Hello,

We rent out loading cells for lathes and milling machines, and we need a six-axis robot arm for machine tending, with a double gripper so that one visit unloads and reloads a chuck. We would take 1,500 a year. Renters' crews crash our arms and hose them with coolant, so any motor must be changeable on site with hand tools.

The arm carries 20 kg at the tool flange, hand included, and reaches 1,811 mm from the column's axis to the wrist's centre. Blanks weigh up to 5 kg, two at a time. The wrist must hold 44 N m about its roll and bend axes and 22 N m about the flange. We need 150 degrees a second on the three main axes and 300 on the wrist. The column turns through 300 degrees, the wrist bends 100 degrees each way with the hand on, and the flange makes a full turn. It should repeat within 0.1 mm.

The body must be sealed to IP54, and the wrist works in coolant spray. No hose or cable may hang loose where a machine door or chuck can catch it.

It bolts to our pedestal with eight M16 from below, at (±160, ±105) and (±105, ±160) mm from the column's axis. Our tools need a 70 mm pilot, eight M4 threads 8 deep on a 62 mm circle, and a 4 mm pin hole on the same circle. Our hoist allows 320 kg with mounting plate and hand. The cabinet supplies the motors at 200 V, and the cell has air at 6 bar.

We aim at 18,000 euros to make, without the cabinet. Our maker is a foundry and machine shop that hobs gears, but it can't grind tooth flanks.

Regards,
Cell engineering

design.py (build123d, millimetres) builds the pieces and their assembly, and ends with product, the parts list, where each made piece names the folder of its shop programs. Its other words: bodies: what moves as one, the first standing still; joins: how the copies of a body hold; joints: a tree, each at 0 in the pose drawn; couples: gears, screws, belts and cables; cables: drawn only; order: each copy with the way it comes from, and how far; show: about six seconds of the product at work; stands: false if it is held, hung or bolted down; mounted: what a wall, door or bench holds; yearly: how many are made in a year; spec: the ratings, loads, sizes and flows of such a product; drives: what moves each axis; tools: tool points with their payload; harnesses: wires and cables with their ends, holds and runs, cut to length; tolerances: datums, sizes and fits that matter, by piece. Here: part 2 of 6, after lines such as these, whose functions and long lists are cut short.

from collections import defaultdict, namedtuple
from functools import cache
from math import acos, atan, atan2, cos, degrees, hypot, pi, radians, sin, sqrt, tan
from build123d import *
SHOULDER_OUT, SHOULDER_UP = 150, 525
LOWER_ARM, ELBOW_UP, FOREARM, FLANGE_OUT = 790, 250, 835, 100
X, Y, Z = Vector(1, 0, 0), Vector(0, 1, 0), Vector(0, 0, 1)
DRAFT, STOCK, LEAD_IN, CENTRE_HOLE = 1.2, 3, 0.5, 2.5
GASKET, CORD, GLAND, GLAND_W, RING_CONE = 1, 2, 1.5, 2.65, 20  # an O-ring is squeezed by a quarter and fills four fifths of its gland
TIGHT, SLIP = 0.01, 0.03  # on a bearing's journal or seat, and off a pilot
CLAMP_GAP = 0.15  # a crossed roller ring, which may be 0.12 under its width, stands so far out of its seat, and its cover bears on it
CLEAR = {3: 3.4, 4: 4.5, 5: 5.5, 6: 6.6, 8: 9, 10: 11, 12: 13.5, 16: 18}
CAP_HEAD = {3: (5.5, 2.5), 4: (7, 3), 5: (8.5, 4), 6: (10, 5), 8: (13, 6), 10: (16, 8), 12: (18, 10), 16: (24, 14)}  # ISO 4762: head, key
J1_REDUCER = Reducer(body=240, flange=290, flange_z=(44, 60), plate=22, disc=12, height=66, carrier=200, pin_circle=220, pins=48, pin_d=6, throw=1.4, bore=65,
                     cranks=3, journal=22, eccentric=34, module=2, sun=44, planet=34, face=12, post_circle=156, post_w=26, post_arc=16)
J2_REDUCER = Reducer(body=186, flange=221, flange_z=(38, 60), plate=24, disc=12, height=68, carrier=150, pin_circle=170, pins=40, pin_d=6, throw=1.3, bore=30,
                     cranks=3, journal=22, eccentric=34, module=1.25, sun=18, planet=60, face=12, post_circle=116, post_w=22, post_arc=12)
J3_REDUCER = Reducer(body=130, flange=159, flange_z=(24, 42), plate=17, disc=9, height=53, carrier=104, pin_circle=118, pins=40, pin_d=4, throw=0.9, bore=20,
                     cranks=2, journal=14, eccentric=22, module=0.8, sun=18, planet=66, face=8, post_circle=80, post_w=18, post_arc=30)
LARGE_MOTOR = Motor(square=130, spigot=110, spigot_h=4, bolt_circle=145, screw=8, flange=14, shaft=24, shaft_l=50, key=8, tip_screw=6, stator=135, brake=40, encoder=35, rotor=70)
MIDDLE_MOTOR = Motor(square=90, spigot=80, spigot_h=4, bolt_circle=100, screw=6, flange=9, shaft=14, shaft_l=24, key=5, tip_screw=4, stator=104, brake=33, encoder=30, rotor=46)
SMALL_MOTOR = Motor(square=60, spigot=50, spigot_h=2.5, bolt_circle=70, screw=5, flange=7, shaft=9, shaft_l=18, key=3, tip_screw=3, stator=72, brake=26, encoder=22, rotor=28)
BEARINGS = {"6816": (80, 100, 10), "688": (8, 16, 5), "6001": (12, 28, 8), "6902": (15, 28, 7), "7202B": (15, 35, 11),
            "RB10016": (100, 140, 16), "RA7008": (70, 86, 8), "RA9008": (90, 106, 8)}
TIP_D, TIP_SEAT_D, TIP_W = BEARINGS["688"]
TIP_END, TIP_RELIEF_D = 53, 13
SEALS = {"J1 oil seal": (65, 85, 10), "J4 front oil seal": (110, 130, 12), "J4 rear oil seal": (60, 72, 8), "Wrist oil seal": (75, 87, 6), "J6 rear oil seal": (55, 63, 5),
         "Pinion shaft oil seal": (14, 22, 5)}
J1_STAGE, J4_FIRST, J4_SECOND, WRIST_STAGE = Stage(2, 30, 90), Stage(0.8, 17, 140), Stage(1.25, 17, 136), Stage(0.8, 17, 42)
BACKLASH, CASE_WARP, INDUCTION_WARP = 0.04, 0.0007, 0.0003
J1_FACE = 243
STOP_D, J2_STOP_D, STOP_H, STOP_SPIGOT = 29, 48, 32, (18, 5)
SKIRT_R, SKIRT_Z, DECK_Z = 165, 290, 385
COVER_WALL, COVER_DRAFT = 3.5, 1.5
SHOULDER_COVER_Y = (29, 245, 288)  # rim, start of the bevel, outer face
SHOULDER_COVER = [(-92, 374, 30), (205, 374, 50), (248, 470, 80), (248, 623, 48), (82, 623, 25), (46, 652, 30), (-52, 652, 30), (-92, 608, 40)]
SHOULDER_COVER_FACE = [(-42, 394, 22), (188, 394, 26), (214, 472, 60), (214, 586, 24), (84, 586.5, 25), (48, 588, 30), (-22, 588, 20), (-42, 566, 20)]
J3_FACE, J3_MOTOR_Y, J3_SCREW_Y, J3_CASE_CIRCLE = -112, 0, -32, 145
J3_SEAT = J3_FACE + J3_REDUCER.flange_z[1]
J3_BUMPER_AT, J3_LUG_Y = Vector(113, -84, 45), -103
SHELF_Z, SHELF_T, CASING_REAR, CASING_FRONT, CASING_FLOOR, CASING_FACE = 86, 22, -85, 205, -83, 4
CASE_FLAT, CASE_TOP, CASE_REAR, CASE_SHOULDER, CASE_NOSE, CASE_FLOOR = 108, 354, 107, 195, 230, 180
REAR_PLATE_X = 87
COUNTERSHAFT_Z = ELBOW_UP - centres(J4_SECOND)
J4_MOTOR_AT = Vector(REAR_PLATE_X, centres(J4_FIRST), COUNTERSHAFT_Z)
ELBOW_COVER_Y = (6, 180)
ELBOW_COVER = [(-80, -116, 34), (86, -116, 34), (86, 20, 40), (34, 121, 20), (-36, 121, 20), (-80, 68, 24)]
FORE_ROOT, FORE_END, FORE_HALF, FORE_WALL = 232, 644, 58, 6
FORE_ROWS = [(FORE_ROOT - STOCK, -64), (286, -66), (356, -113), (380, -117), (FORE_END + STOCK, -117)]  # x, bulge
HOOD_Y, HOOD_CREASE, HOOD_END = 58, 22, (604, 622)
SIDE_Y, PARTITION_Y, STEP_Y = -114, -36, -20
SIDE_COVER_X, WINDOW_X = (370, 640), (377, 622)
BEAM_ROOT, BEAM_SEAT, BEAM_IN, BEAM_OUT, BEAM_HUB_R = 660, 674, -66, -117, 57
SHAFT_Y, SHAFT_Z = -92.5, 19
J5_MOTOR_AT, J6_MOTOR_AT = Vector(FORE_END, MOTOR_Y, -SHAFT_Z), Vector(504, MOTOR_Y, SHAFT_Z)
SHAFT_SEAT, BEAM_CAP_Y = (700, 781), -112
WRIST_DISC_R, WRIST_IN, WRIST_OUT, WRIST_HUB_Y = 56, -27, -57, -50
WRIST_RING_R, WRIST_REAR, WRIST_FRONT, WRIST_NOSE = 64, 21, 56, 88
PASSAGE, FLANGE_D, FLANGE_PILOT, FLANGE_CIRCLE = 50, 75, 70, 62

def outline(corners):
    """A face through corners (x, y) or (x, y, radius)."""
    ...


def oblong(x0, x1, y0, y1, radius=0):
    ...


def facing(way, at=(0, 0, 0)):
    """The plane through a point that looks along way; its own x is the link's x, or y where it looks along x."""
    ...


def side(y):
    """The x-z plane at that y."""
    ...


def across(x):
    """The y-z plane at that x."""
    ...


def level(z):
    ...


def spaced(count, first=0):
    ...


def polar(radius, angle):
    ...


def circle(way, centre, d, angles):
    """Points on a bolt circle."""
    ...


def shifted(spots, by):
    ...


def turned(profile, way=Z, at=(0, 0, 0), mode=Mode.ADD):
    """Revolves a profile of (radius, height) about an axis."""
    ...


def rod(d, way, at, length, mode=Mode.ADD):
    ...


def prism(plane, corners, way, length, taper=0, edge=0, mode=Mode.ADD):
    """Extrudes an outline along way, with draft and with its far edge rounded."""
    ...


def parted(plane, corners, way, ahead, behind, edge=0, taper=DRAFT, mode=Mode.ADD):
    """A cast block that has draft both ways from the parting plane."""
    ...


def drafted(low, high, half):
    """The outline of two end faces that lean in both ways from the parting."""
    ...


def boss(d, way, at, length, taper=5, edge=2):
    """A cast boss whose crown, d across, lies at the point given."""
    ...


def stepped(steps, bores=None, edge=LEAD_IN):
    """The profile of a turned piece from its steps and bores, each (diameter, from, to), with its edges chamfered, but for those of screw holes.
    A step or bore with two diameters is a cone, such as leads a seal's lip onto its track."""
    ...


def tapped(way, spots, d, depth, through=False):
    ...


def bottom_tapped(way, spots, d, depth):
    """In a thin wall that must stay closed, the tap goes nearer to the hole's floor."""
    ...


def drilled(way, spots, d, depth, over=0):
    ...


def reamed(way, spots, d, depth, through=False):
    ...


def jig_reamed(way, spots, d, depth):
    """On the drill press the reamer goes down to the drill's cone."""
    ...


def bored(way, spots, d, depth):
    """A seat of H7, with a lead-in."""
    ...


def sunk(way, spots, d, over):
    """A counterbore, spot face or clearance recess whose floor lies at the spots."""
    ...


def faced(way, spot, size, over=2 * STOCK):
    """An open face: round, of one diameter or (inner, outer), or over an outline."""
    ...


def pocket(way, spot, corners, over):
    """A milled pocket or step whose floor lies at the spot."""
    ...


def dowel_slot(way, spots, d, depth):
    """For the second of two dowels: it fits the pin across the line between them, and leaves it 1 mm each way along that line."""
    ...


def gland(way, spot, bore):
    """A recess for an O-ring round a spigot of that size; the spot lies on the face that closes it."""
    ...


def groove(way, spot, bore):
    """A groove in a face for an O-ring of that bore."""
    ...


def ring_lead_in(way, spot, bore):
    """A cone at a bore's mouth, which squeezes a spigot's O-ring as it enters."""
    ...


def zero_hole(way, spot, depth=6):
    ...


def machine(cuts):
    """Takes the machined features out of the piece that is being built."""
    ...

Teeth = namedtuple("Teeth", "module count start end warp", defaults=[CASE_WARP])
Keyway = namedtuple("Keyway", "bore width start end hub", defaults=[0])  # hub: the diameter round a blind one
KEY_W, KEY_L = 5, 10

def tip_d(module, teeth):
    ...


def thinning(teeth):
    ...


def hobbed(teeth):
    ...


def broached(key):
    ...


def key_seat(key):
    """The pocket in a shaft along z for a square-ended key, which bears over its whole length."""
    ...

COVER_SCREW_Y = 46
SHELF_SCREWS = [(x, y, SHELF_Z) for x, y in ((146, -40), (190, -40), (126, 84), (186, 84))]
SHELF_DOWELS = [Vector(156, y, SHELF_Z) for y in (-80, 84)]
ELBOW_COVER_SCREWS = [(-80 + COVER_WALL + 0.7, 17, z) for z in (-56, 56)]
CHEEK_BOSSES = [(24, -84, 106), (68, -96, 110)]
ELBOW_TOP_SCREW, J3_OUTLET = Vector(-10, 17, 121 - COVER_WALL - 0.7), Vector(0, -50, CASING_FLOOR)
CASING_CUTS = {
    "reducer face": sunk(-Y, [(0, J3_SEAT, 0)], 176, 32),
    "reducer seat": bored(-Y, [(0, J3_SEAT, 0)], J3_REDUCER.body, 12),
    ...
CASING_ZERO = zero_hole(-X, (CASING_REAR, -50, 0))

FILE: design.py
@cache
def casing_skin():
    parting, top = side(J3_SEAT + 4), SHELF_Z + STOCK + 1
    web = [(-60, -8, 6), (40, -70, 6), (190, -12, 24), (CASING_FRONT + 4, 36, 20), (CASING_FRONT + 4, top, 6), (CASE_REAR + 1, top, 3), (CASE_REAR + 1.5, 138, 4), (0, 118, 6)]
    box = [(CASING_REAR, CASING_FLOOR - 3, 14), (42, CASING_FLOOR - 3, 30), (REAR_PLATE_X, -40, 30), (REAR_PLATE_X, 122, 6), (-38, 122, 18), (CASING_REAR, 66, 22)]
    well = [(-62, 68, 10), (40, 68, 14), (58, 108, 12), (-31, 108, 12)]
    with BuildPart() as skin:
        parted(parting, box, Y, CASING_FACE - J3_SEAT - 4, 6)
        prism(side(CASING_FACE), well, -Y, 55, DRAFT, 3, Mode.SUBTRACT)
        parted(parting, web, Y, 14, 6)
        # A haunch as deep as the box ties the shelf to the hub and the roof, and is blended into the shelf's rear edge
        haunch = [[(60, -45, 4), (93, -45, 10), (136, 8, 30), (137, top + 3.5, 2), (60, top + 3.5, 2)], [(62, -20, 4), (82, -16, 10), (100, 26, 30), (122, top + 1.8, 2), (62, top + 1.8, 2)]]
        loft([plane * outline(corners) for plane, corners in zip((parting, side(CASING_FACE)), haunch)], ruled=True)
        blend = [side(CASING_FACE + y) * outline(oblong(x, 110, SHELF_Z - SHELF_T + 1 + y / 20, top - 1.5 - y / 20)) for y, x in ((-1, 74), (2, 85), (7, 91), (16, 95))]
        loft(blend, ruled=True)
        turned([(0, J3_SEAT - STOCK), (83.8, J3_SEAT - STOCK), (84, J3_SEAT + 4), (83, J3_SCREW_Y + 2, 4), (63, J3_SCREW_Y + 2, 3), (61, J3_MOTOR_Y + STOCK), (0, J3_MOTOR_Y + STOCK)], Y)
        prism(parting, oblong(92, CASING_FRONT + 5, SHELF_Z - SHELF_T - 2, top + 1, 6), Y, 172, DRAFT)
        cheek = [[(10, 116, 4), (84, 10, 20), (186, -4, 20), (CASING_FRONT + 3, 38, 10), (CASING_FRONT + 3, top - 1, 4), (CASE_REAR, top - 1, 3), (CASE_REAR, 134, 4)],
                 [(84, 100, 4), (124, 50, 20), (180, 36, 20), (CASING_FRONT + 2, 42, 4), (CASING_FRONT + 2, top - 2, 4), (CASE_REAR - 0.7, top - 2, 3), (CASE_REAR - 0.7, 122, 4)]]
        loft([side(y) * outline(corners) for y, corners in zip((J3_SEAT - 1, -100), cheek)], ruled=True)
        rib = [side(y) * outline(oblong(168 - half, 168 + half, z, SHELF_Z - 10, 3)) for y, half, z in ((-54, 9, -10), (-20, 8, 42), (100, 5, 60))]
        loft(rib, ruled=True)
        prism(side(CASING_FACE + 1), [(71, 31, 4), (88, 31, 5), (94, 61, 5), (58, 61, 5)], -Y, 55, DRAFT, 2, Mode.SUBTRACT)  # cores the haunch out
        for crown in CHEEK_BOSSES:
            boss(14, -Y, crown, J3_SEAT - crown[1], taper=6)
        boss(STOP_D + 1, -Y, J3_BUMPER_AT - Y * STOCK, 17)
        for x, y, z in ELBOW_COVER_SCREWS:
            prism(parting, oblong(x - 1.7, x + 20, z - 10, z + 10, 4), Y, 91, DRAFT)
        prism(parting, oblong(ELBOW_TOP_SCREW.X - 10, ELBOW_TOP_SCREW.X + 10, ELBOW_TOP_SCREW.Z - 20, ELBOW_TOP_SCREW.Z + 1.7, 4), Y, 91, DRAFT)
        turned([(0, -102), (86, -102), (85, J3_SEAT - STOCK + 0.5), (0, J3_SEAT - STOCK + 0.5)], Y, mode=Mode.SUBTRACT)
    return skin.part


@cache
def casing_room():
    with BuildPart() as room:
        turned([(0, -100), (59, -100), (61, J3_SEAT), (60, J3_SEAT + 22, 3), (37.5, J3_SEAT + 22), (35, 30), (0, 30)], Y)
    return room.part


def make_elbow_casing():
    with BuildPart() as casing:
        add(casing_skin())
        add(casing_room(), mode=Mode.SUBTRACT)
        machine(CASING_CUTS | CASING_ZERO)
    return casing.part


def octagon(flat, radius):
    """The gear case's outline, with its top flat a twelfth lower than the others."""
    corners = [(y, ELBOW_UP + z, radius) for y, z in (polar(flat / cos(pi / 8), a) for a in spaced(8, 22.5))]
    for k, way in ((1, 1), (2, -1)):
        corners[k] = (corners[k][0] + way * flat / 12, corners[k][1] - flat / 12, radius)
    return corners


def on_j4(x):
    return Vector(x, 0, ELBOW_UP)


REAR_SCREWS = circle(X, on_j4(0), 199, (20, 58, 122, 160, 200, 340)) + [Vector(0, -56, 104), Vector(0, 56, 102), Vector(0, 96, 102)]
VALVE_SCREWS = [(135, CASE_FLAT - 1, z) for z in (222, 278)]
CASE_BOSS_X, CASE_BOSS_R = 179, 13
CASE_PLUGS = [(CASE_BOSS_X, CASE_FLAT + 1, 280), (160, CASE_FLAT + 1, 124)]
J4_SEAT, J4_RETAINER_CIRCLE, J4_TIP_SEAT = CASE_FLOOR + CLAMP_GAP, 149, J4_MOTOR_AT + X * (TIP_END - TIP_W)
GEAR_CASE_CUTS = {
    "rear face": faced(-X, on_j4(CASE_REAR), oblong(-118, 118, -112, 172)),
    "floor": sunk(-X, [(CASE_FLOOR, 0, COUNTERSHAFT_Z)], 40, 4),
    "retainer room": sunk(-X, [on_j4(J4_SEAT)], 160, 4),
    "main bearing seat": bored(-X, [on_j4(J4_SEAT)], BEARINGS["RB10016"][1], BEARINGS["RB10016"][2] - CLAMP_GAP),
    "retainer threads": tapped(-X, circle(X, on_j4(J4_SEAT), J4_RETAINER_CIRCLE, spaced(12, 15)), 4, 14.5),
    "shoulder": sunk(-X, [on_j4(CASE_NOSE + STOCK)], 126, 38),
    "countershaft seat": bored(-X, [(CASE_FLOOR, 0, COUNTERSHAFT_Z)], BEARINGS["6001"][1] - 2 * TIGHT, 8),
    "countershaft relief": sunk(-X, [(CASE_FLOOR + 9, 0, COUNTERSHAFT_Z)], 23, 1),
    "pinion boss": sunk(-X, [J4_TIP_SEAT], 26, 2),
    "pinion bearing seat": bored(-X, [J4_TIP_SEAT], TIP_SEAT_D - TIGHT, TIP_W),
    "pinion relief": sunk(-X, [J4_TIP_SEAT + X * (TIP_W + 5)], TIP_RELIEF_D, 5),
    "plate threads": tapped(-X, shifted(REAR_SCREWS, X * CASE_REAR), 6, 14),
    "plate dowels": reamed(-X, circle(X, on_j4(CASE_REAR), 198, (0, 180)), 6, 8),
    "nose": faced(X, on_j4(CASE_NOSE), (100, 176)),
    "seal seat": bored(X, [on_j4(CASE_NOSE)], SEALS["J4 front oil seal"][1], 12),
    "foot": faced(-Z, (0, 0, SHELF_Z), oblong(100, 210, -118, 106), 8),
    "foot dowels": reamed(-Z, SHELF_DOWELS, 8, 11),
    "dowel slot": dowel_slot(-Z, SHELF_DOWELS, 8, 11),
    "foot threads": tapped(-Z, SHELF_SCREWS, 10, 20),
    "right recess": pocket(-Y, (0, -70, 0), oblong(136, 178, SHELF_Z + 26, 178, 5.5), 34),
    "side threads": tapped(-Y, [(120, -102, z) for z in (112, 128)], 6, 12),
    "left recess": pocket(Y, (0, 90, 0), oblong(114, 160, -194, -143, 9.5), 13),
    "valve pad": faced(Y, (0, CASE_FLAT - 1, ELBOW_UP), oblong(100, 152, -50, 50), 8),
    "valve threads": tapped(Y, VALVE_SCREWS, 6, 13.5),
    "plug seats": sunk(Y, CASE_PLUGS, 18, 8),
    "oil ports": tapped(Y, CASE_PLUGS, 10, 11),
    "oil ways": drilled(Y, CASE_PLUGS, 8.5, 62),
    "top pad": faced(Z, (0, 0, CASE_TOP), oblong(100, 196, -46, 46)),
    "top channel": pocket(Z, (0, 0, CASE_TOP - 4), oblong(92, 166, -23, 23, 9.5), 4),
    "equipment threads": tapped(Z, [(x, y, CASE_TOP) for x in (117, 147) for y in (-33, 33)], 6, 9),
}
GEAR_CASE_ZERO = zero_hole(Z, (CASE_BOSS_X, 0, CASE_TOP))


@cache
def gear_case_skin():
    parting = across(CASE_REAR - STOCK)
    with BuildPart() as skin:
        rows = ((CASE_REAR - STOCK, CASE_FLAT + 1), (CASE_SHOULDER, CASE_FLAT - 1), (CASE_NOSE + STOCK, 76))
        loft([across(x) * outline(octagon(flat, 14)) for x, flat in rows], ruled=True)
        prism(parting, oblong(-101, 101, SHELF_Z - 4, 232, 8), X, 96, DRAFT, 5)
        prism(parting, oblong(-102, 115, SHELF_Z - 5, 139, 8), X, CASING_FRONT - CASE_REAR + STOCK, DRAFT, 5)
        prism(parting, oblong(-44, 44, 330, CASE_TOP + 4, 4), X, 53, DRAFT, 2)
        # Round-nosed bosses for the zero hole and the upper oil plug, each drawn out to the parting
        for way, crown in ((Z, (CASE_BOSS_X, 0, CASE_TOP + 2)), (Y, Vector(CASE_PLUGS[0]) + Y * 3)):
            with BuildPart(mode=Mode.PRIVATE) as nose:
                prism(facing((way + X * 0.03).normalized(), crown), [(-90, -CASE_BOSS_R - 3), (CASE_BOSS_R, -CASE_BOSS_R, 12), (CASE_BOSS_R, CASE_BOSS_R, 12), (-90, CASE_BOSS_R + 3)],
                      -way, 12)
                split(bisect_by=parting)
            add(nose.part)
    return skin.part


@cache
def gear_case_room():
    """The oil bath of the ring gear, the countershaft and the pinion"""
    with BuildPart() as room:
        for y, z, radius, floor in ((0, ELBOW_UP, 91, CASE_FLOOR - 2), (0, COUNTERSHAFT_Z, 62, 138), (8, COUNTERSHAFT_Z, 53, CASE_FLOOR - 2), (J4_MOTOR_AT.Y, COUNTERSHAFT_Z, 17, J4_TIP_SEAT.X - 0.5)):
            turned([(0, 74), (radius - 2, 74), (radius, CASE_REAR - STOCK), (radius - 2.2, floor, 4), (0, floor)], X, (0, y, z))
        turned([(0, 170), (61, 170), (59, 258), (0, 258)], X, on_j4(0))
        turned([(0, -1), (12.5, -1, 1), (19, 50), (0, 50)], X, J4_TIP_SEAT, Mode.SUBTRACT)
    return room.part


def make_j4_gear_case():
    with BuildPart() as case:
        add(gear_case_skin())
        add(gear_case_room(), mode=Mode.SUBTRACT)
        machine(GEAR_CASE_CUTS | GEAR_CASE_ZERO)
    return case.part


# ================================================================ forearm
BEAM_SCREWS = [Vector(0, y, z) for y in (-107, -28) for z in (-48, 48)]
BEAM_DOWELS = [Vector(0, -28, z) for z in (-35, 35)]
SIDE_SCREWS = [(x, z) for x in (382, 460, 538, 616) for z in (-45, 45)]
BRACKET_SCREWS, BRACKET_DOWELS = ([Vector(J6_MOTOR_AT.X + 10, PARTITION_Y, SHAFT_Z + z) for z in (-half, half)] for half in (15, 7))
GROMMET_AT, GROMMET_D, LINER_AT = Vector(440, PARTITION_Y, -24), 25, Vector(460, -1.5, 0)
EQUIPMENT_PAD = FORE_HALF + 1
LINER_SCREWS = [Vector(LINER_AT.X + x, -32.5, 0) for x in (14, 76)]
FOREARM_PLUG = Vector(628, -70, FORE_HALF - 1)
FOREARM_CUTS = {
    "root": faced(-X, (FORE_ROOT, 0, 0), oblong(-70, 62, -60, 60)),
    "spindle seat": bored(-X, [(FORE_ROOT, 0, 0)], BEARINGS["RB10016"][0], 3),
    "inner groove": groove(-X, X * (FORE_ROOT + 3), 62),
    "outer groove": groove(-X, X * (FORE_ROOT + 3), 91),
    "passage": sunk(-X, [(FORE_ROOT + 35, 0, 0)], PASSAGE + 2, 32),
    "spindle threads": tapped(-X, circle(X, (FORE_ROOT + 3, 0, 0), 80, spaced(8, 22.5)), 8, 23),
    "front": faced(X, (FORE_END, 0, 0), oblong(-120, -14, -60, 60)),
    "mouth": pocket(X, (FORE_END - 28, 0, 0), oblong(-100.5, -34.5, -51.5, 51.5, 7.2), 28),
    "beam threads": tapped(X, shifted(BEAM_SCREWS, X * FORE_END), 6, 17),
    "beam dowels": reamed(X, shifted(BEAM_DOWELS, X * FORE_END), 6, 8),
    "side face": faced(-Y, (0, SIDE_Y, 0), oblong(350, FORE_END + 4, -58, 58)),
    "cover threads": bottom_tapped(-Y, [(x, SIDE_Y, z) for x, z in SIDE_SCREWS], 4, 7.2),
    "bracket pad": pocket(-Y, (J6_MOTOR_AT.X, PARTITION_Y, 0), oblong(-16, 36, -16, 39.5, 10), 4),
    "bracket threads": tapped(-Y, BRACKET_SCREWS, 5, 9, through=True),
    "bracket dowels": jig_reamed(-Y, BRACKET_DOWELS, 4, 5.5),
    "grommet seat": sunk(-Y, [GROMMET_AT + Y * 3.5], GROMMET_D + 6, 2),
    "liner screw seats": sunk(-Y, LINER_SCREWS, 12, 2),
    "liner holes": drilled(-Y, LINER_SCREWS, CLEAR[4], 6),
    "grommet hole": drilled(-Y, [GROMMET_AT + Y * 3.5], GROMMET_D, 6),
    "equipment threads": tapped(Z, [(x, y, EQUIPMENT_PAD) for x in (499, 581) for y in (-37, -81)], 6, 9, through=True),
    "plug seat": sunk(Z, [FOREARM_PLUG], 18, 2),
    "test port": tapped(Z, [FOREARM_PLUG], 10, 6, through=True),
}
FOREARM_ZERO = zero_hole(Z, (FORE_ROOT + 16, 0, FORE_HALF))


def forearm_section(x, bulge):
    """A hood of half an octagon over the conduit, and the motor room beside it."""
    top = [(HOOD_Y - 0.6, 24, 8), (HOOD_CREASE, FORE_HALF, 8), (bulge + 1.3, FORE_HALF, 9)]
    return across(x) * outline([(HOOD_Y, 0), *top, (bulge, 0), *[(y, -z, r) for y, z, r in top[::-1]]])


@cache
def forearm_skin():
    with BuildPart() as skin:
        loft([forearm_section(*row) for row in FORE_ROWS], ruled=True)
        for way in (1, -1):
            mouth = [level(z) * outline([(HOOD_END[0] - grow, HOOD_Y + 4), (HOOD_END[1] - grow, STEP_Y - grow, 10), (700, STEP_Y - grow), (700, HOOD_Y + 4)])
                     for z, grow in ((0, 0), (way * 60, 1.4))]
            loft(mouth, ruled=True, mode=Mode.SUBTRACT)
        prism(side(-130), drafted(FORE_ROOT - STOCK, FORE_END + STOCK, 60), Y, 200, mode=Mode.INTERSECT)
        prism(level(EQUIPMENT_PAD - 2), oblong(486, 594, -94, -24, 10), Z, 2, 30)
    return skin.part


@cache
def forearm_rooms():
    """The conduit's tunnel and the sealed motor room"""
    inside, root = FORE_HALF - FORE_WALL, FORE_ROOT + 34
    with BuildPart() as tunnel:
        half = [(HOOD_Y - FORE_WALL, 21, 6), (HOOD_CREASE - 2, inside, 6), (-27, inside, 6)]
        prism(across(root), half + [(y, -z, r) for y, z, r in half[::-1]], X, HOOD_END[0] - 10 - root)
        lip = [*half[:2], (STEP_Y + 3, inside, 2)]
        prism(across(HOOD_END[0] - 10), lip + [(y, -z, r) for y, z, r in lip[::-1]], X, 60)
        rod(PASSAGE + 2, X, (HOOD_END[0] - 20, 0, 0), 70)
        rod(PASSAGE - 4, X, (FORE_ROOT - 10, 0, 0), 50)
    with BuildPart() as motors:
        rows = ((272, -57, inside), (296, -64, inside), (352, -104, inside), (FORE_END - 27, -104, inside), (FORE_END - 21, -98, inside - STOCK), (FORE_END + 10, -98, inside - STOCK))
        loft([across(x) * outline(oblong(y, -33.5, -half, half, 5)) for x, y, half in rows], ruled=True)
        prism(side(-98), oblong(*WINDOW_X, -40, 40, 10), -Y, 26)
        prism(side(-30), oblong(J6_MOTOR_AT.X - 4, J6_MOTOR_AT.X + 24, -12, 39, 6), -Y, 8, mode=Mode.SUBTRACT)
    return tunnel.part, motors.part


def make_forearm():
    with BuildPart() as forearm:
        add(forearm_skin())
        add(forearm_rooms(), mode=Mode.SUBTRACT)
        machine(FOREARM_CUTS | FOREARM_ZERO)
    return forearm.part


def on_j5(y):
    return Vector(FOREARM, y, 0)


SHAFT_SPOTS = [Vector(0, SHAFT_Y, z) for z in (-SHAFT_Z, SHAFT_Z)]
PLATE_SCREWS = [Vector(0, -56, z) for z in (-50, 50)]
THRUST_SCREWS = [Vector(SHAFT_SEAT[0], y, z) for y, z in ((-106.5, 0), (-78, -38), (-78, 38))]
THRUST_DOWELS = [Vector(SHAFT_SEAT[0], -67, z) for z in (-33.5, 33.5)]
WHEEL_ROOM = [(y, way * z, 9.5) for way in (-1, 1) for y, z in ((-113, 27), (-88, 45), (-66, 45), (-57, 30))[::-way]]
HUB_FACE = BEAM_IN - 1.2  # the bearing stands out of it, and centres its retainer
RETAINER_CIRCLE, BEAM_CAP_CIRCLE, GEAR_ROOM_D = 101, 103, 94
BEAM_PLUG = Vector(FOREARM, -97, 2 - BEAM_HUB_R)
BEAM_CUTS = {
    "root": faced(-X, (BEAM_ROOT, 0, 0), oblong(-120, -14, -62, 62)),
    "wheel room": pocket(-X, X * SHAFT_SEAT[0], WHEEL_ROOM, SHAFT_SEAT[0] - BEAM_ROOT),
    "shaft seats": bored(-X, shifted(SHAFT_SPOTS, X * SHAFT_SEAT[0]), BEARINGS["7202B"][1], SHAFT_SEAT[1] - SHAFT_SEAT[0]),
    "pinion ways": sunk(-X, shifted(SHAFT_SPOTS, X * (SHAFT_SEAT[1] + 22)), 26, 22),
    "thrust plate threads": tapped(-X, THRUST_SCREWS, 5, 13.5),
    "thrust plate dowels": jig_reamed(-X, THRUST_DOWELS, 6, 8),
    "draw screw relief": sunk(-X, [J5_MOTOR_AT + X * (TIP_END + 5)], 8, 2),
    "screw holes": drilled(-X, shifted(BEAM_SCREWS, X * BEAM_ROOT), CLEAR[6], BEAM_SEAT - BEAM_ROOT),
    "dowels": reamed(-X, shifted(BEAM_DOWELS, X * BEAM_ROOT), 6, 7),
    "plate threads": tapped(-X, shifted(PLATE_SCREWS, X * BEAM_ROOT), 4, 10),
    "hub face": faced(Y, on_j5(HUB_FACE), (70, 2 * BEAM_HUB_R + 4)),
    "bearing seat": bored(Y, [on_j5(HUB_FACE)], BEARINGS["RA7008"][1], BEARINGS["RA7008"][2] + HUB_FACE - BEAM_IN),
    "retainer gland": gland(Y, on_j5(HUB_FACE), BEARINGS["RA7008"][1]),
    "shoulder": sunk(Y, [on_j5(BEAM_IN - 15)], 81, 7),
    "retainer threads": tapped(Y, circle(Y, on_j5(HUB_FACE), RETAINER_CIRCLE, spaced(8)), 4, 8.5),
    **{f"inner screw seat {k}": pocket(Y, (0, -35, z), oblong(BEAM_SEAT, 716, -17, 17, 5.5), 18) for k, z in ((1, -52), (2, 52))},
    "cap seat": faced(-Y, on_j5(BEAM_CAP_Y), (80, 2 * BEAM_HUB_R + 1), 8),
    "gear room": sunk(-Y, [on_j5(BEAM_IN - 11)], GEAR_ROOM_D, 35),
    "cap lead-in": ring_lead_in(-Y, on_j5(BEAM_CAP_Y), GEAR_ROOM_D),
    "cap threads": tapped(-Y, circle(Y, on_j5(BEAM_CAP_Y), BEAM_CAP_CIRCLE, spaced(6)), 4, 9),
    **{f"outer screw seat {k}": pocket(-Y, (0, -101, z), oblong(BEAM_SEAT, 780, -12.5, 12.5, 3.2), 17) for k, z in ((1, -52), (2, 52))},
    "oil seat": sunk(-Z, [BEAM_PLUG], 16, 4),
    "oil port": tapped(-Z, [BEAM_PLUG], 10, 9, through=True),
}
BEAM_ZERO = zero_hole(-Z, (FOREARM, -84, -BEAM_HUB_R), 5)
BEAM_PARTING = -92
# x, half height, inner face: a root flange, a waist, and a gusset up to the hub
BEAM_ROWS = [(BEAM_ROOT - STOCK, 58, STEP_Y - 1), (BEAM_SEAT + 1, 58, STEP_Y - 2), (683, 51, -27), (704, 50, -41), (742, 43, BEAM_IN - 1), (782, 43, BEAM_IN - 1), (822, 53, BEAM_IN - 1)]
BEAM_TROUGH = [(677, -21), (702, -50), (714, -65), (744, -65)]  # x and floor of the conduit's way between the two ribs


@cache
def beam_skin():
    with BuildPart() as skin:
        sections = []
        for x, half, inner in BEAM_ROWS:
            top = [(inner, half - 0.028 * (inner - BEAM_PARTING), 5), (BEAM_PARTING, half), (BEAM_OUT, half - 0.7, 9)]
            sections.append(across(x) * outline(top + [(y, -z, *r) for y, z, *r in top[::-1]]))
        loft(sections, ruled=True)
        turned([(0, BEAM_OUT + 1), (BEAM_HUB_R - 0.6, BEAM_OUT + 1), (BEAM_HUB_R, BEAM_PARTING), (BEAM_HUB_R - 0.7, BEAM_IN + STOCK), (0, BEAM_IN + STOCK)], Y, on_j5(0))
        rod(PASSAGE + 2, X, (BEAM_ROOT - 10, 0, 0), 80, Mode.SUBTRACT)
        loft([across(x) * outline([(floor, -23, 10), (floor + 50, -38), (floor + 50, 38), (floor, 23, 10)]) for x, floor in BEAM_TROUGH], ruled=True, mode=Mode.SUBTRACT)
        prism(level(-70).shift_origin((0, BEAM_PARTING, -70)), drafted(BEAM_ROOT - STOCK, FOREARM + 80, 80), Z, 140, mode=Mode.INTERSECT)
    return skin.part


@cache
def beam_rooms():
    """The oil baths of the hypoid gears and of the two drive shafts"""
    with BuildPart() as hub:
        turned([(0, BEAM_OUT - 4), (44, BEAM_OUT - 4), (44, BEAM_IN - 14, 3), (38, BEAM_IN - 14), (38, BEAM_IN + 8), (0, BEAM_IN + 8)], Y, on_j5(0))
    with BuildPart() as shafts:
        prism(across(BEAM_ROOT - 10), oblong(-107, -62, -33, 33, 8), X, SHAFT_SEAT[0] - STOCK - BEAM_ROOT + 10)
        for spot in SHAFT_SPOTS:
            rod(26, X, spot + X * BEAM_ROOT, 104)
    return hub.part, shafts.part


def make_wrist_beam():
    with BuildPart() as beam:
        add(beam_skin())
        add(beam_rooms(), mode=Mode.SUBTRACT)
        machine(BEAM_CUTS | BEAM_ZERO)
    return beam.part


# ================================================================ wrist
HUB_CIRCLE, HUB_ANGLES, NOSE_CIRCLE, NOSE_ANGLES = 91, range(80, 281, 40), 115, (0, 45, 90, 140, 220, 270, 315)
HUB_FRONT_CIRCLE, HUB_FRONT_ANGLES = 90, (-50, 50)  # under the J6 ring two screws go in from the hub's side
# Two dowels key each bolted flange in the drives of J5 and J6: hub to housing, hypoid ring to hub, and each bevel gear to its shaft.
# The screws' friction holds the drive's peak torque: M5 are tightened to 12 kN and M4 to 7.4, but to 5 between hub and housing
J5_DOWEL, J6_DOWEL, DOWEL_IN, DOWEL_OUT, HUB_DOWEL_ANGLES = 5, 4, 7, 5, (100, 260)
CUFF_SCREWS = [polar(38, a) for a in (-90, 0, 90)]

WRIST_CUTS = {
    "hub face": faced(-Y, (0, WRIST_OUT, 0), oblong(-60, 62, -60, 60), 9),
    "hub seat": bored(-Y, [(0, WRIST_OUT, 0)], 100, WRIST_HUB_Y - WRIST_OUT),
    "pinion room": sunk(-Y, [(0, -33, 0)], 82, 17),
    "mesh window": sunk(-Y, [(34.5, -46, 0)], 30, 4),
    "hub screw holes": drilled(-Y, circle(Y, (0, WRIST_HUB_Y, 0), HUB_CIRCLE, HUB_ANGLES), CLEAR[4], 18),
    "hub screw seats": sunk(Y, circle(Y, (0, -32, 0), HUB_CIRCLE, HUB_ANGLES), 8, 9),
    "hub threads": bottom_tapped(-Y, circle(Y, Y * WRIST_HUB_Y, HUB_FRONT_CIRCLE, HUB_FRONT_ANGLES), 4, 8.2),
    "hub dowels": reamed(-Y, circle(Y, Y * WRIST_HUB_Y, HUB_CIRCLE, HUB_DOWEL_ANGLES), J5_DOWEL, DOWEL_IN),
    "front": faced(X, (WRIST_FRONT, 0, 0), (80, 2 * WRIST_RING_R + 6)),
    "bearing seat": bored(X, [(WRIST_FRONT, 0, 0)], BEARINGS["RA9008"][1], 3),
    "gear room": sunk(X, [(WRIST_REAR + 7, 0, 0)], 101, WRIST_FRONT - WRIST_REAR - 10),
    "seal seat": bored(X, [(WRIST_REAR + 7, 0, 0)], SEALS["J6 rear oil seal"][1], 5),
    "passage": sunk(X, [(WRIST_REAR - 3, 0, 0)], 57, 5),
    "nose threads": tapped(X, circle(X, (WRIST_FRONT, 0, 0), NOSE_CIRCLE, NOSE_ANGLES), 4, 10),
    "cuff seat": pocket(-X, (WRIST_REAR, 0, 0), oblong(WRIST_IN + 0.5, 66, -66, 66, 10), 4),
    "cuff threads": tapped(-X, [(WRIST_REAR, *at) for at in CUFF_SCREWS], 4, 7, through=True),
}
WRIST_PORTS = {name: tapped(way, [X * 44 + way * WRIST_RING_R], 6, 14, through=True) for name, way in (("oil port", Vector(0, *polar(1, 22.5))), ("vent", Vector(0, *polar(1, 112.5))))}
WRIST_JIG = {**zero_hole(-Z, (0, -43, -WRIST_DISC_R)), **WRIST_PORTS}


@cache
def wrist_skin():
    with BuildPart() as cheek:
        turned([(0, WRIST_OUT - 4), (WRIST_DISC_R, WRIST_OUT - 4), (WRIST_DISC_R - 1, WRIST_IN - 6), (WRIST_DISC_R - 8, WRIST_IN + 1), (0, WRIST_IN + 1)], Y)
        prism(across(-70), drafted(WRIST_OUT - STOCK, WRIST_IN, 66), X, 140, mode=Mode.INTERSECT)
    with BuildPart() as skin:
        turned([(0, WRIST_REAR - 4), (48, WRIST_REAR - 4), (WRIST_RING_R, WRIST_REAR + 12, 8), (WRIST_RING_R, WRIST_FRONT + 4), (0, WRIST_FRONT + 4)], X)
        prism(side(-70), drafted(WRIST_REAR - STOCK, WRIST_FRONT + STOCK, 66), Y, 140, mode=Mode.INTERSECT)
        prism(across(0), drafted(WRIST_OUT - STOCK, 70, 66), X, 70, mode=Mode.INTERSECT)
        add(cheek.part)
    return skin.part


@cache
def wrist_room():
    """The room of the two bevel gears"""
    with BuildPart() as room:
        turned([(0, -4), (25, -4), (25, WRIST_REAR + 9), (48, WRIST_REAR + 9, 3), (48, 84), (0, 84)], X)
        turned([(0, -84), (39, -84), (39, -35, 3), (0, -35)], Y)
    return room.part


def make_wrist_housing():
    with BuildPart() as housing:
        add(wrist_skin())
        add(wrist_room(), mode=Mode.SUBTRACT)
        machine(WRIST_CUTS | WRIST_JIG)
    return housing.part


# ================================================================ motor covers
def inset(corners, by):
    """A counter-clockwise outline drawn in by the same amount all round."""
    points, result = [Vector(c[0], c[1]) for c in corners], []
    for k, (x, y, radius) in enumerate(corners):
        before, after = (points[k] - points[k - 1]).normalized(), (points[(k + 1) % len(points)] - points[k]).normalized()
        shift = Z.cross(before + after) * (by / (1 + before.dot(after)))
        result.append((x + shift.X, y + shift.Y, radius - by if before.cross(after).Z > 0 else radius + by))
    return result


def between(a, b, share):
    """The section that lies a share of the way from one (place, corners) to another."""
    return a[0] + (b[0] - a[0]) * share, [tuple(u + (v - u) * share for u, v in zip(p, q)) for p, q in zip(a[1], b[1])]


@cache
def shoulder_cover_body(wall=0):
    """The cover's outside, or with a wall the room within it."""
    rim, bevel, face = SHOULDER_COVER_Y
    lean = (bevel - rim) * tan(radians(COVER_DRAFT))
    mouth, crease = (rim, inset(SHOULDER_COVER, wall)), (bevel - wall / 3, inset(SHOULDER_COVER, wall + lean))
    brow, crown = (face - wall, inset(SHOULDER_COVER_FACE, wall / 2)), (face - wall, inset(SHOULDER_COVER_FACE, wall / 2 + 8))
    blends = []
    for before, corner, after in ((between(crease, mouth, 0.045), crease, between(crease, brow, 0.17)), (between(brow, crease, 0.15), brow, crown)):
        blends.append([before, between(corner, between(before, after, 0.5), 0.56), after])
    with BuildPart() as body:
        for rows in ([mouth, blends[0][0]], blends[0], [blends[0][2], blends[1][0]], blends[1]):
            loft([side(y) * outline(corners) for y, corners in rows])
    return body.part


SHOULDER_COVER_NOTCH = [(-80, 20), (80, 20), (74, 194, 12), (-74, 194, 12)]  # round the J1 motor's seat
SHOULDER_COVER_CUTS = {"top holes": drilled(Z, [(SHOULDER_OUT, COVER_SCREW_Y, 623), (0, COVER_SCREW_Y - 6, 652)], CLEAR[5], 5),
                       "front hole": drilled(X, [(248, COVER_SCREW_Y, SHOULDER_UP)], CLEAR[5], 5),
                       "rear hole": drilled(-X, [(-92, COVER_SCREW_Y - 6, 420)], CLEAR[5], 5)}


def make_shoulder_cover():
    with BuildPart() as cover:
        add(shoulder_cover_body())
        add(shoulder_cover_body(COVER_WALL), mode=Mode.SUBTRACT)
        prism(level(365), SHOULDER_COVER_NOTCH, Z, 32, mode=Mode.SUBTRACT)
        machine(SHOULDER_COVER_CUTS)
    return cover.part


@cache
def elbow_cover_body(wall=0):
    rim, face = ELBOW_COVER_Y
    with BuildPart() as body:
        prism(side(rim), inset(ELBOW_COVER, wall), Y, face - rim - wall, COVER_DRAFT, 12 - wall)
    return body.part


ELBOW_COVER_NOTCH = [(0, -46), (164, -42, 8), (164, 2, 8), (0, 6)]  # toward the junction box
ELBOW_BOTTOM_SCREW = Vector(30, 19, ELBOW_COVER[0][1])
ELBOW_COVER_CUTS = {"screw holes": drilled(-X, [(-80, y, z) for _, y, z in ELBOW_COVER_SCREWS], CLEAR[5], 5),
                    "top hole": drilled(Z, [ELBOW_TOP_SCREW + Z * (COVER_WALL + 0.7)], CLEAR[5], 5),
                    "bottom hole": drilled(-Z, [ELBOW_BOTTOM_SCREW], CLEAR[5], 5)}


def make_elbow_cover():
    with BuildPart() as cover:
        add(elbow_cover_body())
        add(elbow_cover_body(COVER_WALL), mode=Mode.SUBTRACT)
        prism(across(70), ELBOW_COVER_NOTCH, X, 20, mode=Mode.SUBTRACT)
        machine(ELBOW_COVER_CUTS)
    return cover.part


# ================================================================ shafts and gears
# Each lies along z, with its lengths counted from its link's origin or from its motor's flange.
Turning = namedtuple("Turning", "steps bores teeth keyway cuts", defaults=(None, (), None, {}))


def lathe_work(turning):
    turned(stepped(turning.steps, turning.bores))
    for teeth in turning.teeth:
        hobbed(teeth)
    if turning.keyway:
        broached(turning.keyway)
    machine(turning.cuts)


def rim(teeth):
    return tip_d(teeth.module, teeth.count), teeth.start, teeth.end


def grooved(d, bore, start, at, end):
    """The steps of a spigot with an O-ring's groove, for that bore."""
    return (d, start, at), (bore - 2 * GLAND, at, at + GLAND_W), (d, at + GLAND_W, end)


def input_gear(motor, hub, neck, teeth, screw_seat, tip=()):
    """A pinion whose socket takes the keyed motor shaft; a draw screw runs through it. tip: the steps beyond its teeth."""
    floor = motor.shaft_l + motor.tip_screw + 2
    bores = [(motor.shaft, 6, motor.shaft_l), (CLEAR[motor.tip_screw], motor.shaft_l, screw_seat)]
    if screw_seat < teeth.end:
        bores.append((CAP_HEAD[motor.tip_screw][0] + 1, screw_seat, teeth.end))
    return Turning([(hub, 6, floor), (neck, floor, teeth.start), rim(teeth), *tip], bores, [teeth], Keyway(motor.shaft, motor.key, 6, motor.shaft_l - motor.tip_screw, hub))


# The wheel is a piece of its own, keyed and pressed onto the centre gear, so that the hob runs out of the sun's teeth.
J1_SUN, J1_WHEEL_TEETH = Teeth(J1_REDUCER.module, J1_REDUCER.sun, 310, 324), Teeth(J1_STAGE.module, J1_STAGE.wheel, 338, 351, INDUCTION_WARP)
J1_KEYWAY, J1_KEY_AT = Keyway(81, KEY_W, J1_WHEEL_TEETH.start, 357), 342
J1_CENTRE_GEAR = Turning([(80 + TIGHT, 299, 309), (82.8, 309, J1_SUN.start), rim(J1_SUN), (82.8, J1_SUN.end, J1_KEYWAY.start),
                          (J1_KEYWAY.bore + 4 * TIGHT, J1_KEYWAY.start, J1_KEYWAY.end), (80 + TIGHT, J1_KEYWAY.end, 367)], [(69, 299, 367)], [J1_SUN],
                         cuts={"key seat": key_seat(J1_KEYWAY._replace(start=J1_KEY_AT, end=J1_KEY_AT + KEY_L))})
J1_WHEEL = Turning([rim(J1_WHEEL_TEETH), (91, J1_WHEEL_TEETH.end, J1_KEYWAY.end)], [(J1_KEYWAY.bore, J1_KEYWAY.start, J1_KEYWAY.end)], [J1_WHEEL_TEETH], J1_KEYWAY)


def make_j1_wheel():
    with BuildPart() as wheel:
        lathe_work(J1_WHEEL)
    return wheel.part


def make_j1_centre_gear():
    with BuildPart() as centre_gear:
        lathe_work(J1_CENTRE_GEAR)
    return centre_gear.part


J1_PINION_TEETH = Teeth(J1_STAGE.module, J1_STAGE.pinion, 29, 50.5)
J1_PINION = Turning([(42, 5, 29), rim(J1_PINION_TEETH)], [(LARGE_MOTOR.shaft, 5, 50.5)], [J1_PINION_TEETH], Keyway(LARGE_MOTOR.shaft, LARGE_MOTOR.key, 5, 50.5))


def make_j1_pinion():
    with BuildPart() as pinion:
        lathe_work(J1_PINION)
    return pinion.part


J2_INPUT_GEAR = input_gear(LARGE_MOTOR, 39, 19, Teeth(J2_REDUCER.module, J2_REDUCER.sun, 113, 127), 88)
J3_INPUT_GEAR = input_gear(MIDDLE_MOTOR, 24, 12, Teeth(J3_REDUCER.module, J3_REDUCER.sun, 48, 58), 58)
WRIST_TEETH = Teeth(WRIST_STAGE.module, WRIST_STAGE.pinion, 34, 46)
WRIST_PINION = input_gear(SMALL_MOTOR, 17, 11, WRIST_TEETH, TIP_END, [(TIP_D - TIGHT, WRIST_TEETH.end, TIP_END)])


def make_j2_input_gear():
    with BuildPart() as pinion:
        lathe_work(J2_INPUT_GEAR)
    return pinion.part


def make_j3_input_gear():
    with BuildPart() as pinion:
        lathe_work(J3_INPUT_GEAR)
    return pinion.part


def make_wrist_pinion():
    with BuildPart() as pinion:
        lathe_work(WRIST_PINION)
    return pinion.part


TANDEM = J5_MOTOR_AT.X - J6_MOTOR_AT.X
LONG_TEETH = WRIST_TEETH._replace(start=TANDEM + WRIST_TEETH.start, end=TANDEM + WRIST_TEETH.end)
COUPLING_D, COUPLING_Z, COUPLING_HUB = 20, (8, 38), 10
# A bearing on each side of the pinion carries the shaft, so that the coupling passes only torque.
J6_PINION_SHAFT = Turning([(SMALL_MOTOR.shaft - 0.02, COUPLING_Z[1] - COUPLING_HUB, COUPLING_Z[1] + 2), (12, COUPLING_Z[1] + 2, TANDEM - 6), ((12, 14), TANDEM - 6, TANDEM - 2), (14, TANDEM - 2, TANDEM + 9),
                           (15 + TIGHT, TANDEM + 9, TANDEM + 16), (18, TANDEM + 16, TANDEM + 24), (11, TANDEM + 24, LONG_TEETH.start), rim(LONG_TEETH),
                           (TIP_D - TIGHT, LONG_TEETH.end, TANDEM + TIP_END)], teeth=[LONG_TEETH])


def make_j6_pinion_shaft():
    with BuildPart() as shaft:
        lathe_work(J6_PINION_SHAFT)
        turned([(0, 0), (CENTRE_HOLE * tan(radians(30)), 0), (0, CENTRE_HOLE)], Z, Z * J6_PINION_SHAFT.steps[0][1], Mode.SUBTRACT)
    return shaft.part


TUBE_SCREWS = circle(Z, (0, 0, J1_FACE - 5), 77, spaced(4, 45))
TUBE_TOP, TUBE_D, TUBE_BORE, LINER_LIP = DECK_Z - 2.5, J1_REDUCER.bore - SLIP, 57, 1.5
CABLE_TUBE = Turning([(88, J1_FACE - 5, J1_FACE), *grooved(TUBE_D, J1_REDUCER.bore, J1_FACE, J1_FACE + 10, TUBE_TOP - 5), ((TUBE_D, 60.5), TUBE_TOP - 5, TUBE_TOP)],
                     [(TUBE_BORE, J1_FACE - 5, TUBE_TOP)], cuts={"screw holes": drilled(-Z, TUBE_SCREWS, CLEAR[5], 5)})
TUBE_LINER = Turning([(TUBE_BORE - 0.4, J1_FACE - 8, TUBE_TOP - 25), (TUBE_BORE + 0.1, TUBE_TOP - 25, TUBE_TOP), (62, TUBE_TOP, TUBE_TOP + LINER_LIP)],
                     [((54, 50), J1_FACE - 8, J1_FACE), (50, J1_FACE, TUBE_TOP + LINER_LIP)])


def make_tube_liner():
    """The harness's sleeve slides on it, and on its belled mouth, instead of on steel."""
    with BuildPart() as liner:
        lathe_work(TUBE_LINER)
    return liner.part


def make_cable_tube():
    with BuildPart() as tube:
        lathe_work(CABLE_TUBE)
    return tube.part


SPINDLE_HOLES = circle(Z, (0, 0, 0), 80, spaced(8, 22.5))
J4_SPINDLE = Turning([((56, 60), REAR_PLATE_X + 0.5, REAR_PLATE_X + 4.2), (60, REAR_PLATE_X + 4.2, 154), (65 - SLIP, 154, CASE_FLOOR), (100 + TIGHT, CASE_FLOOR, 196), (110, 196, 225),
                      ((110, 104.5), 225, FORE_ROOT - 1), (100 - SLIP, FORE_ROOT - 1, FORE_ROOT + 3)], [(PASSAGE + 2, REAR_PLATE_X + 0.5, FORE_ROOT + 3)],
                     cuts={"screw holes": drilled(Z, shifted(SPINDLE_HOLES, Z * (FORE_ROOT + 3)), CLEAR[8], FORE_ROOT + 3 - CASE_FLOOR)})
J4_RETAINER_SCREWS = circle(Z, Z * (CASE_FLOOR - 3), J4_RETAINER_CIRCLE, spaced(12, 15))
J4_RETAINER = Turning([(159, CASE_FLOOR - 7, CASE_FLOOR)], [(129, CASE_FLOOR - 7, CASE_FLOOR)],
                      cuts={"counterbores": sunk(-Z, J4_RETAINER_SCREWS, 7.5, 4), "screw holes": drilled(-Z, J4_RETAINER_SCREWS, CLEAR[4], 3)})
# J4's output wheel is split. The take-up gear turns on a pilot of the ring gear and has eight screws of its own, which are left slack until the rear plate
# and the motor are on. With the brake shut at the mesh's tightest place, the forearm is leant against one flank of the pinion; a rod through one of the plate's
# two ports, in a lightening hole, turns the take-up gear against the other flank, and a key through the second port tightens the screws as they come round.
J4_TAKE_UP_TEETH, J4_RING_TEETH = (Teeth(J4_SECOND.module, J4_SECOND.wheel, x, x + 12, INDUCTION_WARP) for x in (148, 160))
TAKE_UP_PILOT, TAKE_UP_CIRCLE, RING_GEAR_REAR = 100, 118, 156
TAKE_UP_WEB = J4_RING_TEETH.start - RING_GEAR_REAR
TAKE_UP_SCREWS = circle(Z, Z * J4_RING_TEETH.start, TAKE_UP_CIRCLE, spaced(8))


def lightening_holes(way, depth):
    return {"lightening holes": drilled(way, circle(Z, Z * J4_RING_TEETH.start, 132, spaced(8, 22.5)), 22, depth)}


J4_RING_GEAR = Turning([(TAKE_UP_PILOT - 2 * TIGHT, RING_GEAR_REAR, J4_RING_TEETH.start), rim(J4_RING_TEETH), (109, J4_RING_TEETH.end, CASE_FLOOR)], [(65, RING_GEAR_REAR, CASE_FLOOR)], [J4_RING_TEETH],
                       cuts={"screw holes": drilled(-Z, shifted(SPINDLE_HOLES, Z * RING_GEAR_REAR), CLEAR[8], CASE_FLOOR - RING_GEAR_REAR),
                             "take-up threads": tapped(-Z, TAKE_UP_SCREWS, 6, 12, through=True), **lightening_holes(-Z, 12)})
J4_TAKE_UP_GEAR = Turning([rim(J4_TAKE_UP_TEETH)], [(155, J4_TAKE_UP_TEETH.start, RING_GEAR_REAR), (TAKE_UP_PILOT, RING_GEAR_REAR, J4_TAKE_UP_TEETH.end)], [J4_TAKE_UP_TEETH],
                          cuts={"screw holes": drilled(Z, TAKE_UP_SCREWS, 7, TAKE_UP_WEB), **lightening_holes(Z, TAKE_UP_WEB)})


def make_j4_retainer():
    with BuildPart() as retainer:
        lathe_work(J4_RETAINER)
    return retainer.part


def make_j4_take_up_gear():
    with BuildPart() as wheel:
        lathe_work(J4_TAKE_UP_GEAR)
    return wheel.part


def make_j4_spindle():
    with BuildPart() as spindle:
        lathe_work(J4_SPINDLE)
    return spindle.part


def make_j4_ring_gear():
    with BuildPart() as ring:
        lathe_work(J4_RING_GEAR)
    return ring.part


J4_PINION_TEETH, J4_WHEEL_TEETH = Teeth(J4_SECOND.module, J4_SECOND.pinion, 147, 173), Teeth(J4_FIRST.module, J4_FIRST.wheel, 122, 132, INDUCTION_WARP)
TAKE_UP = degrees((thinning(J4_RING_TEETH) + thinning(J4_PINION_TEETH)) / (J4_SECOND.module * J4_SECOND.wheel))
KEYED_D, J4_KEY_AT = 15, 120
J4_COUNTERSHAFT = Turning([(12 + TIGHT, 99, CASE_REAR + 1), (KEYED_D + 2 * TIGHT, CASE_REAR + 1, 134), (18, 134, J4_PINION_TEETH.start), rim(J4_PINION_TEETH), (16, 173, CASE_FLOOR), (12, CASE_FLOOR, 188)],
                          teeth=[J4_PINION_TEETH], cuts={"key seat": key_seat(Keyway(KEYED_D, KEY_W, J4_KEY_AT, J4_KEY_AT + KEY_L))})
J4_WHEEL = Turning([(28, CASE_REAR + 1, 122), rim(J4_WHEEL_TEETH), (28, 132, 134)], [(KEYED_D, CASE_REAR + 1, 134)], [J4_WHEEL_TEETH], Keyway(KEYED_D, KEY_W, CASE_REAR + 1, 134),
                   cuts={"lightening holes": drilled(Z, circle(Z, Z * J4_WHEEL_TEETH.end, 66, spaced(6, 30)), 25, J4_WHEEL_TEETH.end - J4_WHEEL_TEETH.start)})


def make_j4_countershaft():
    with BuildPart() as shaft:
        lathe_work(J4_COUNTERSHAFT)
    return shaft.part


def make_j4_wheel():
    with BuildPart() as wheel:
        lathe_work(J4_WHEEL)
    return wheel.part


DRIVE_TEETH, DRIVE_KEY = Teeth(WRIST_STAGE.module, WRIST_STAGE.wheel, 679, 689), Keyway(14, KEY_W, 684, 684 + KEY_L)
DRIVE_WHEEL = Turning([rim(DRIVE_TEETH), (24, DRIVE_TEETH.end, SHAFT_SEAT[0])], [(DRIVE_KEY.bore, DRIVE_TEETH.start, SHAFT_SEAT[0])], [DRIVE_TEETH],
                      DRIVE_KEY._replace(start=DRIVE_TEETH.start, end=SHAFT_SEAT[0]))
SPACER_D, SPACER_BORE, SPACER_ENDS = 19, 15.1, (SHAFT_SEAT[0] + BEARINGS["7202B"][2], SHAFT_SEAT[1] - BEARINGS["7202B"][2])
PINION_SPACER = Turning([(SPACER_D, *SPACER_ENDS)], [(SPACER_BORE, *SPACER_ENDS)])


def make_pinion_spacer():
    with BuildPart() as spacer:
        lathe_work(PINION_SPACER)
    return spacer.part


def make_drive_wheel():
    with BuildPart() as wheel:
        lathe_work(DRIVE_WHEEL)
    return wheel.part


RING_CIRCLE, RING_SCREW = 58, 5
GEAR_ANGLES = [a for a in spaced(12) if a not in spaced(2)], spaced(2)  # ten screws and two dowels share one circle
RING_SCREWS, RING_DOWELS = (circle(Z, (0, 0, 0), RING_CIRCLE, angles) for angles in GEAR_ANGLES)
# The cross shaft runs in two angular contact bearings, back to back, whose load centres lie out toward its two meshes.
# At assembly the spacer is lapped to the length of the hub's shoulder, so that the end screw gives the pair its light preload.
_, CROSS_SEAT_D, CROSS_SEAT_W = BEARINGS["7202B"]
CROSS_SHOULDER = (50 + CROSS_SEAT_W, 78 - CROSS_SEAT_W)
CROSS_SPACER = Turning([(SPACER_D, *CROSS_SHOULDER)], [(SPACER_BORE, *CROSS_SHOULDER)])
HUB_FRONT_SCREWS = circle(Z, Z * 53, HUB_FRONT_CIRCLE, HUB_FRONT_ANGLES)
J5_HUB = Turning([(100 - SLIP, 50, 57), (75, 57, 64.5), ((75, 73.4), 64.5, 66), (70 + TIGHT, 66, 74), (40 - SLIP, 74, 78)],
                 [(CROSS_SEAT_D, 50, CROSS_SHOULDER[0]), (29, *CROSS_SHOULDER), (CROSS_SEAT_D, CROSS_SHOULDER[1], 78)],
                 cuts={"housing threads": tapped(-Z, circle(Z, (0, 0, 50), HUB_CIRCLE, HUB_ANGLES), 4, 7, through=True), "ring gear threads": tapped(Z, shifted(RING_SCREWS, Z * 74), RING_SCREW, 9),
                       "housing dowels": reamed(-Z, circle(Z, Z * 50, HUB_CIRCLE, HUB_DOWEL_ANGLES), J5_DOWEL + SLIP, 7, through=True),
                       "ring gear dowels": reamed(Z, shifted(RING_DOWELS, Z * 74), J5_DOWEL, DOWEL_IN),
                       "counterbores": sunk(Z, HUB_FRONT_SCREWS, 7.5, 4), "screw holes": drilled(-Z, shifted(HUB_FRONT_SCREWS, Z * -3), CLEAR[4], 7)})
RETAINER_SCREWS, RETAINER_FACE = circle(Z, (0, 0, 62.5), RETAINER_CIRCLE, spaced(8)), -HUB_FACE - CLAMP_GAP
J5_RETAINER = Turning([(2 * WRIST_DISC_R, 58, RETAINER_FACE)], [(SEALS["Wrist oil seal"][1], 58, 64), (81, 64, -BEAM_IN), (BEARINGS["RA7008"][1] + 0.1, -BEAM_IN, RETAINER_FACE)],
                      cuts={"counterbores": sunk(-Z, RETAINER_SCREWS, 7.5, 4.5), "screw holes": drilled(-Z, RETAINER_SCREWS, CLEAR[4], 5)})
# The bevel pinion is bolted and dowelled to the shaft's flange, and the hypoid ring is clamped on its involute spline.
CROSS_SPLINE = Teeth(0.5, 27, 90, 102.5, warp=0)
PINION_SCREWS, PINION_DOWELS = (circle(Z, Z * 44, 36, angles) for angles in GEAR_ANGLES)
CROSS_SHAFT = Turning([(20 - SLIP, 40, 44), (44, 44, 49), (18.5, 49, 50), (15 + TIGHT, 50, 77.5), (rim(CROSS_SPLINE)[0], 77.5, 82.5), (12, 82.5, CROSS_SPLINE.start), rim(CROSS_SPLINE)], teeth=[CROSS_SPLINE],
                      cuts={"pinion threads": tapped(-Z, PINION_SCREWS, 4, 5, through=True), "end thread": tapped(Z, [Z * CROSS_SPLINE.end], 6, 12),
                            "pinion dowels": reamed(-Z, PINION_DOWELS, J6_DOWEL, 5, through=True)})
BEAM_CAP_SCREWS = circle(Z, (0, 0, 114.5), BEAM_CAP_CIRCLE, spaced(6))
BEAM_CAP = Turning([*grooved(GEAR_ROOM_D - 0.2, GEAR_ROOM_D, 105.5, 107, 112), (2 * BEAM_HUB_R - 1, 112, -BEAM_OUT)], [(82, 105.5, 111), (0, 111, -BEAM_OUT)],
                   cuts={"counterbores": sunk(Z, BEAM_CAP_SCREWS, 8, 2.5), "screw holes": drilled(Z, BEAM_CAP_SCREWS, CLEAR[4], 2.5)})


def make_j5_hub():
    with BuildPart() as hub:
        lathe_work(J5_HUB)
    return hub.part


def make_j5_retainer():
    with BuildPart() as retainer:
        lathe_work(J5_RETAINER)
    return retainer.part


def make_cross_shaft():
    with BuildPart() as shaft:
        lathe_work(CROSS_SHAFT)
    return shaft.part


def make_cross_spacer():
    with BuildPart() as spacer:
        lathe_work(CROSS_SPACER)
    return spacer.part


def make_beam_cap():
    with BuildPart() as cap:
        lathe_work(BEAM_CAP)
    return cap.part


TOOL_SCREWS, TOOL_DOWEL = circle(Z, (0, 0, FLANGE_OUT), FLANGE_CIRCLE, spaced(8, 22.5)), circle(Z, (0, 0, FLANGE_OUT), FLANGE_CIRCLE, [90])
BEVEL_SCREWS, BEVEL_DOWELS = (circle(Z, (0, 0, 38), 63, angles) for angles in (spaced(8), spaced(2, 22.5)))
J6_FLANGE = Turning([((51.6, 55), WRIST_REAR + 1, WRIST_REAR + 4.4), (55, WRIST_REAR + 4.4, 38), (72 - SLIP, 38, 53), (90 + TIGHT, 53, 61), (95, 61, 64), (FLANGE_D, 64, 90),
                     ((FLANGE_D, FLANGE_PILOT - SLIP), 90, 96), (FLANGE_PILOT - SLIP, 96, FLANGE_OUT)], [(PASSAGE, WRIST_REAR + 1, FLANGE_OUT)],
                    cuts={"tool threads": tapped(Z, TOOL_SCREWS, 4, 8), "pin hole": reamed(Z, TOOL_DOWEL, 4, 6), "gear threads": tapped(-Z, BEVEL_SCREWS, 4, 8.5),
                          "gear dowels": reamed(-Z, BEVEL_DOWELS, J6_DOWEL, DOWEL_IN)})
LINER_D, LINER_BORE, LINER_L, LINER_BELL = 51, 41, 90, 6
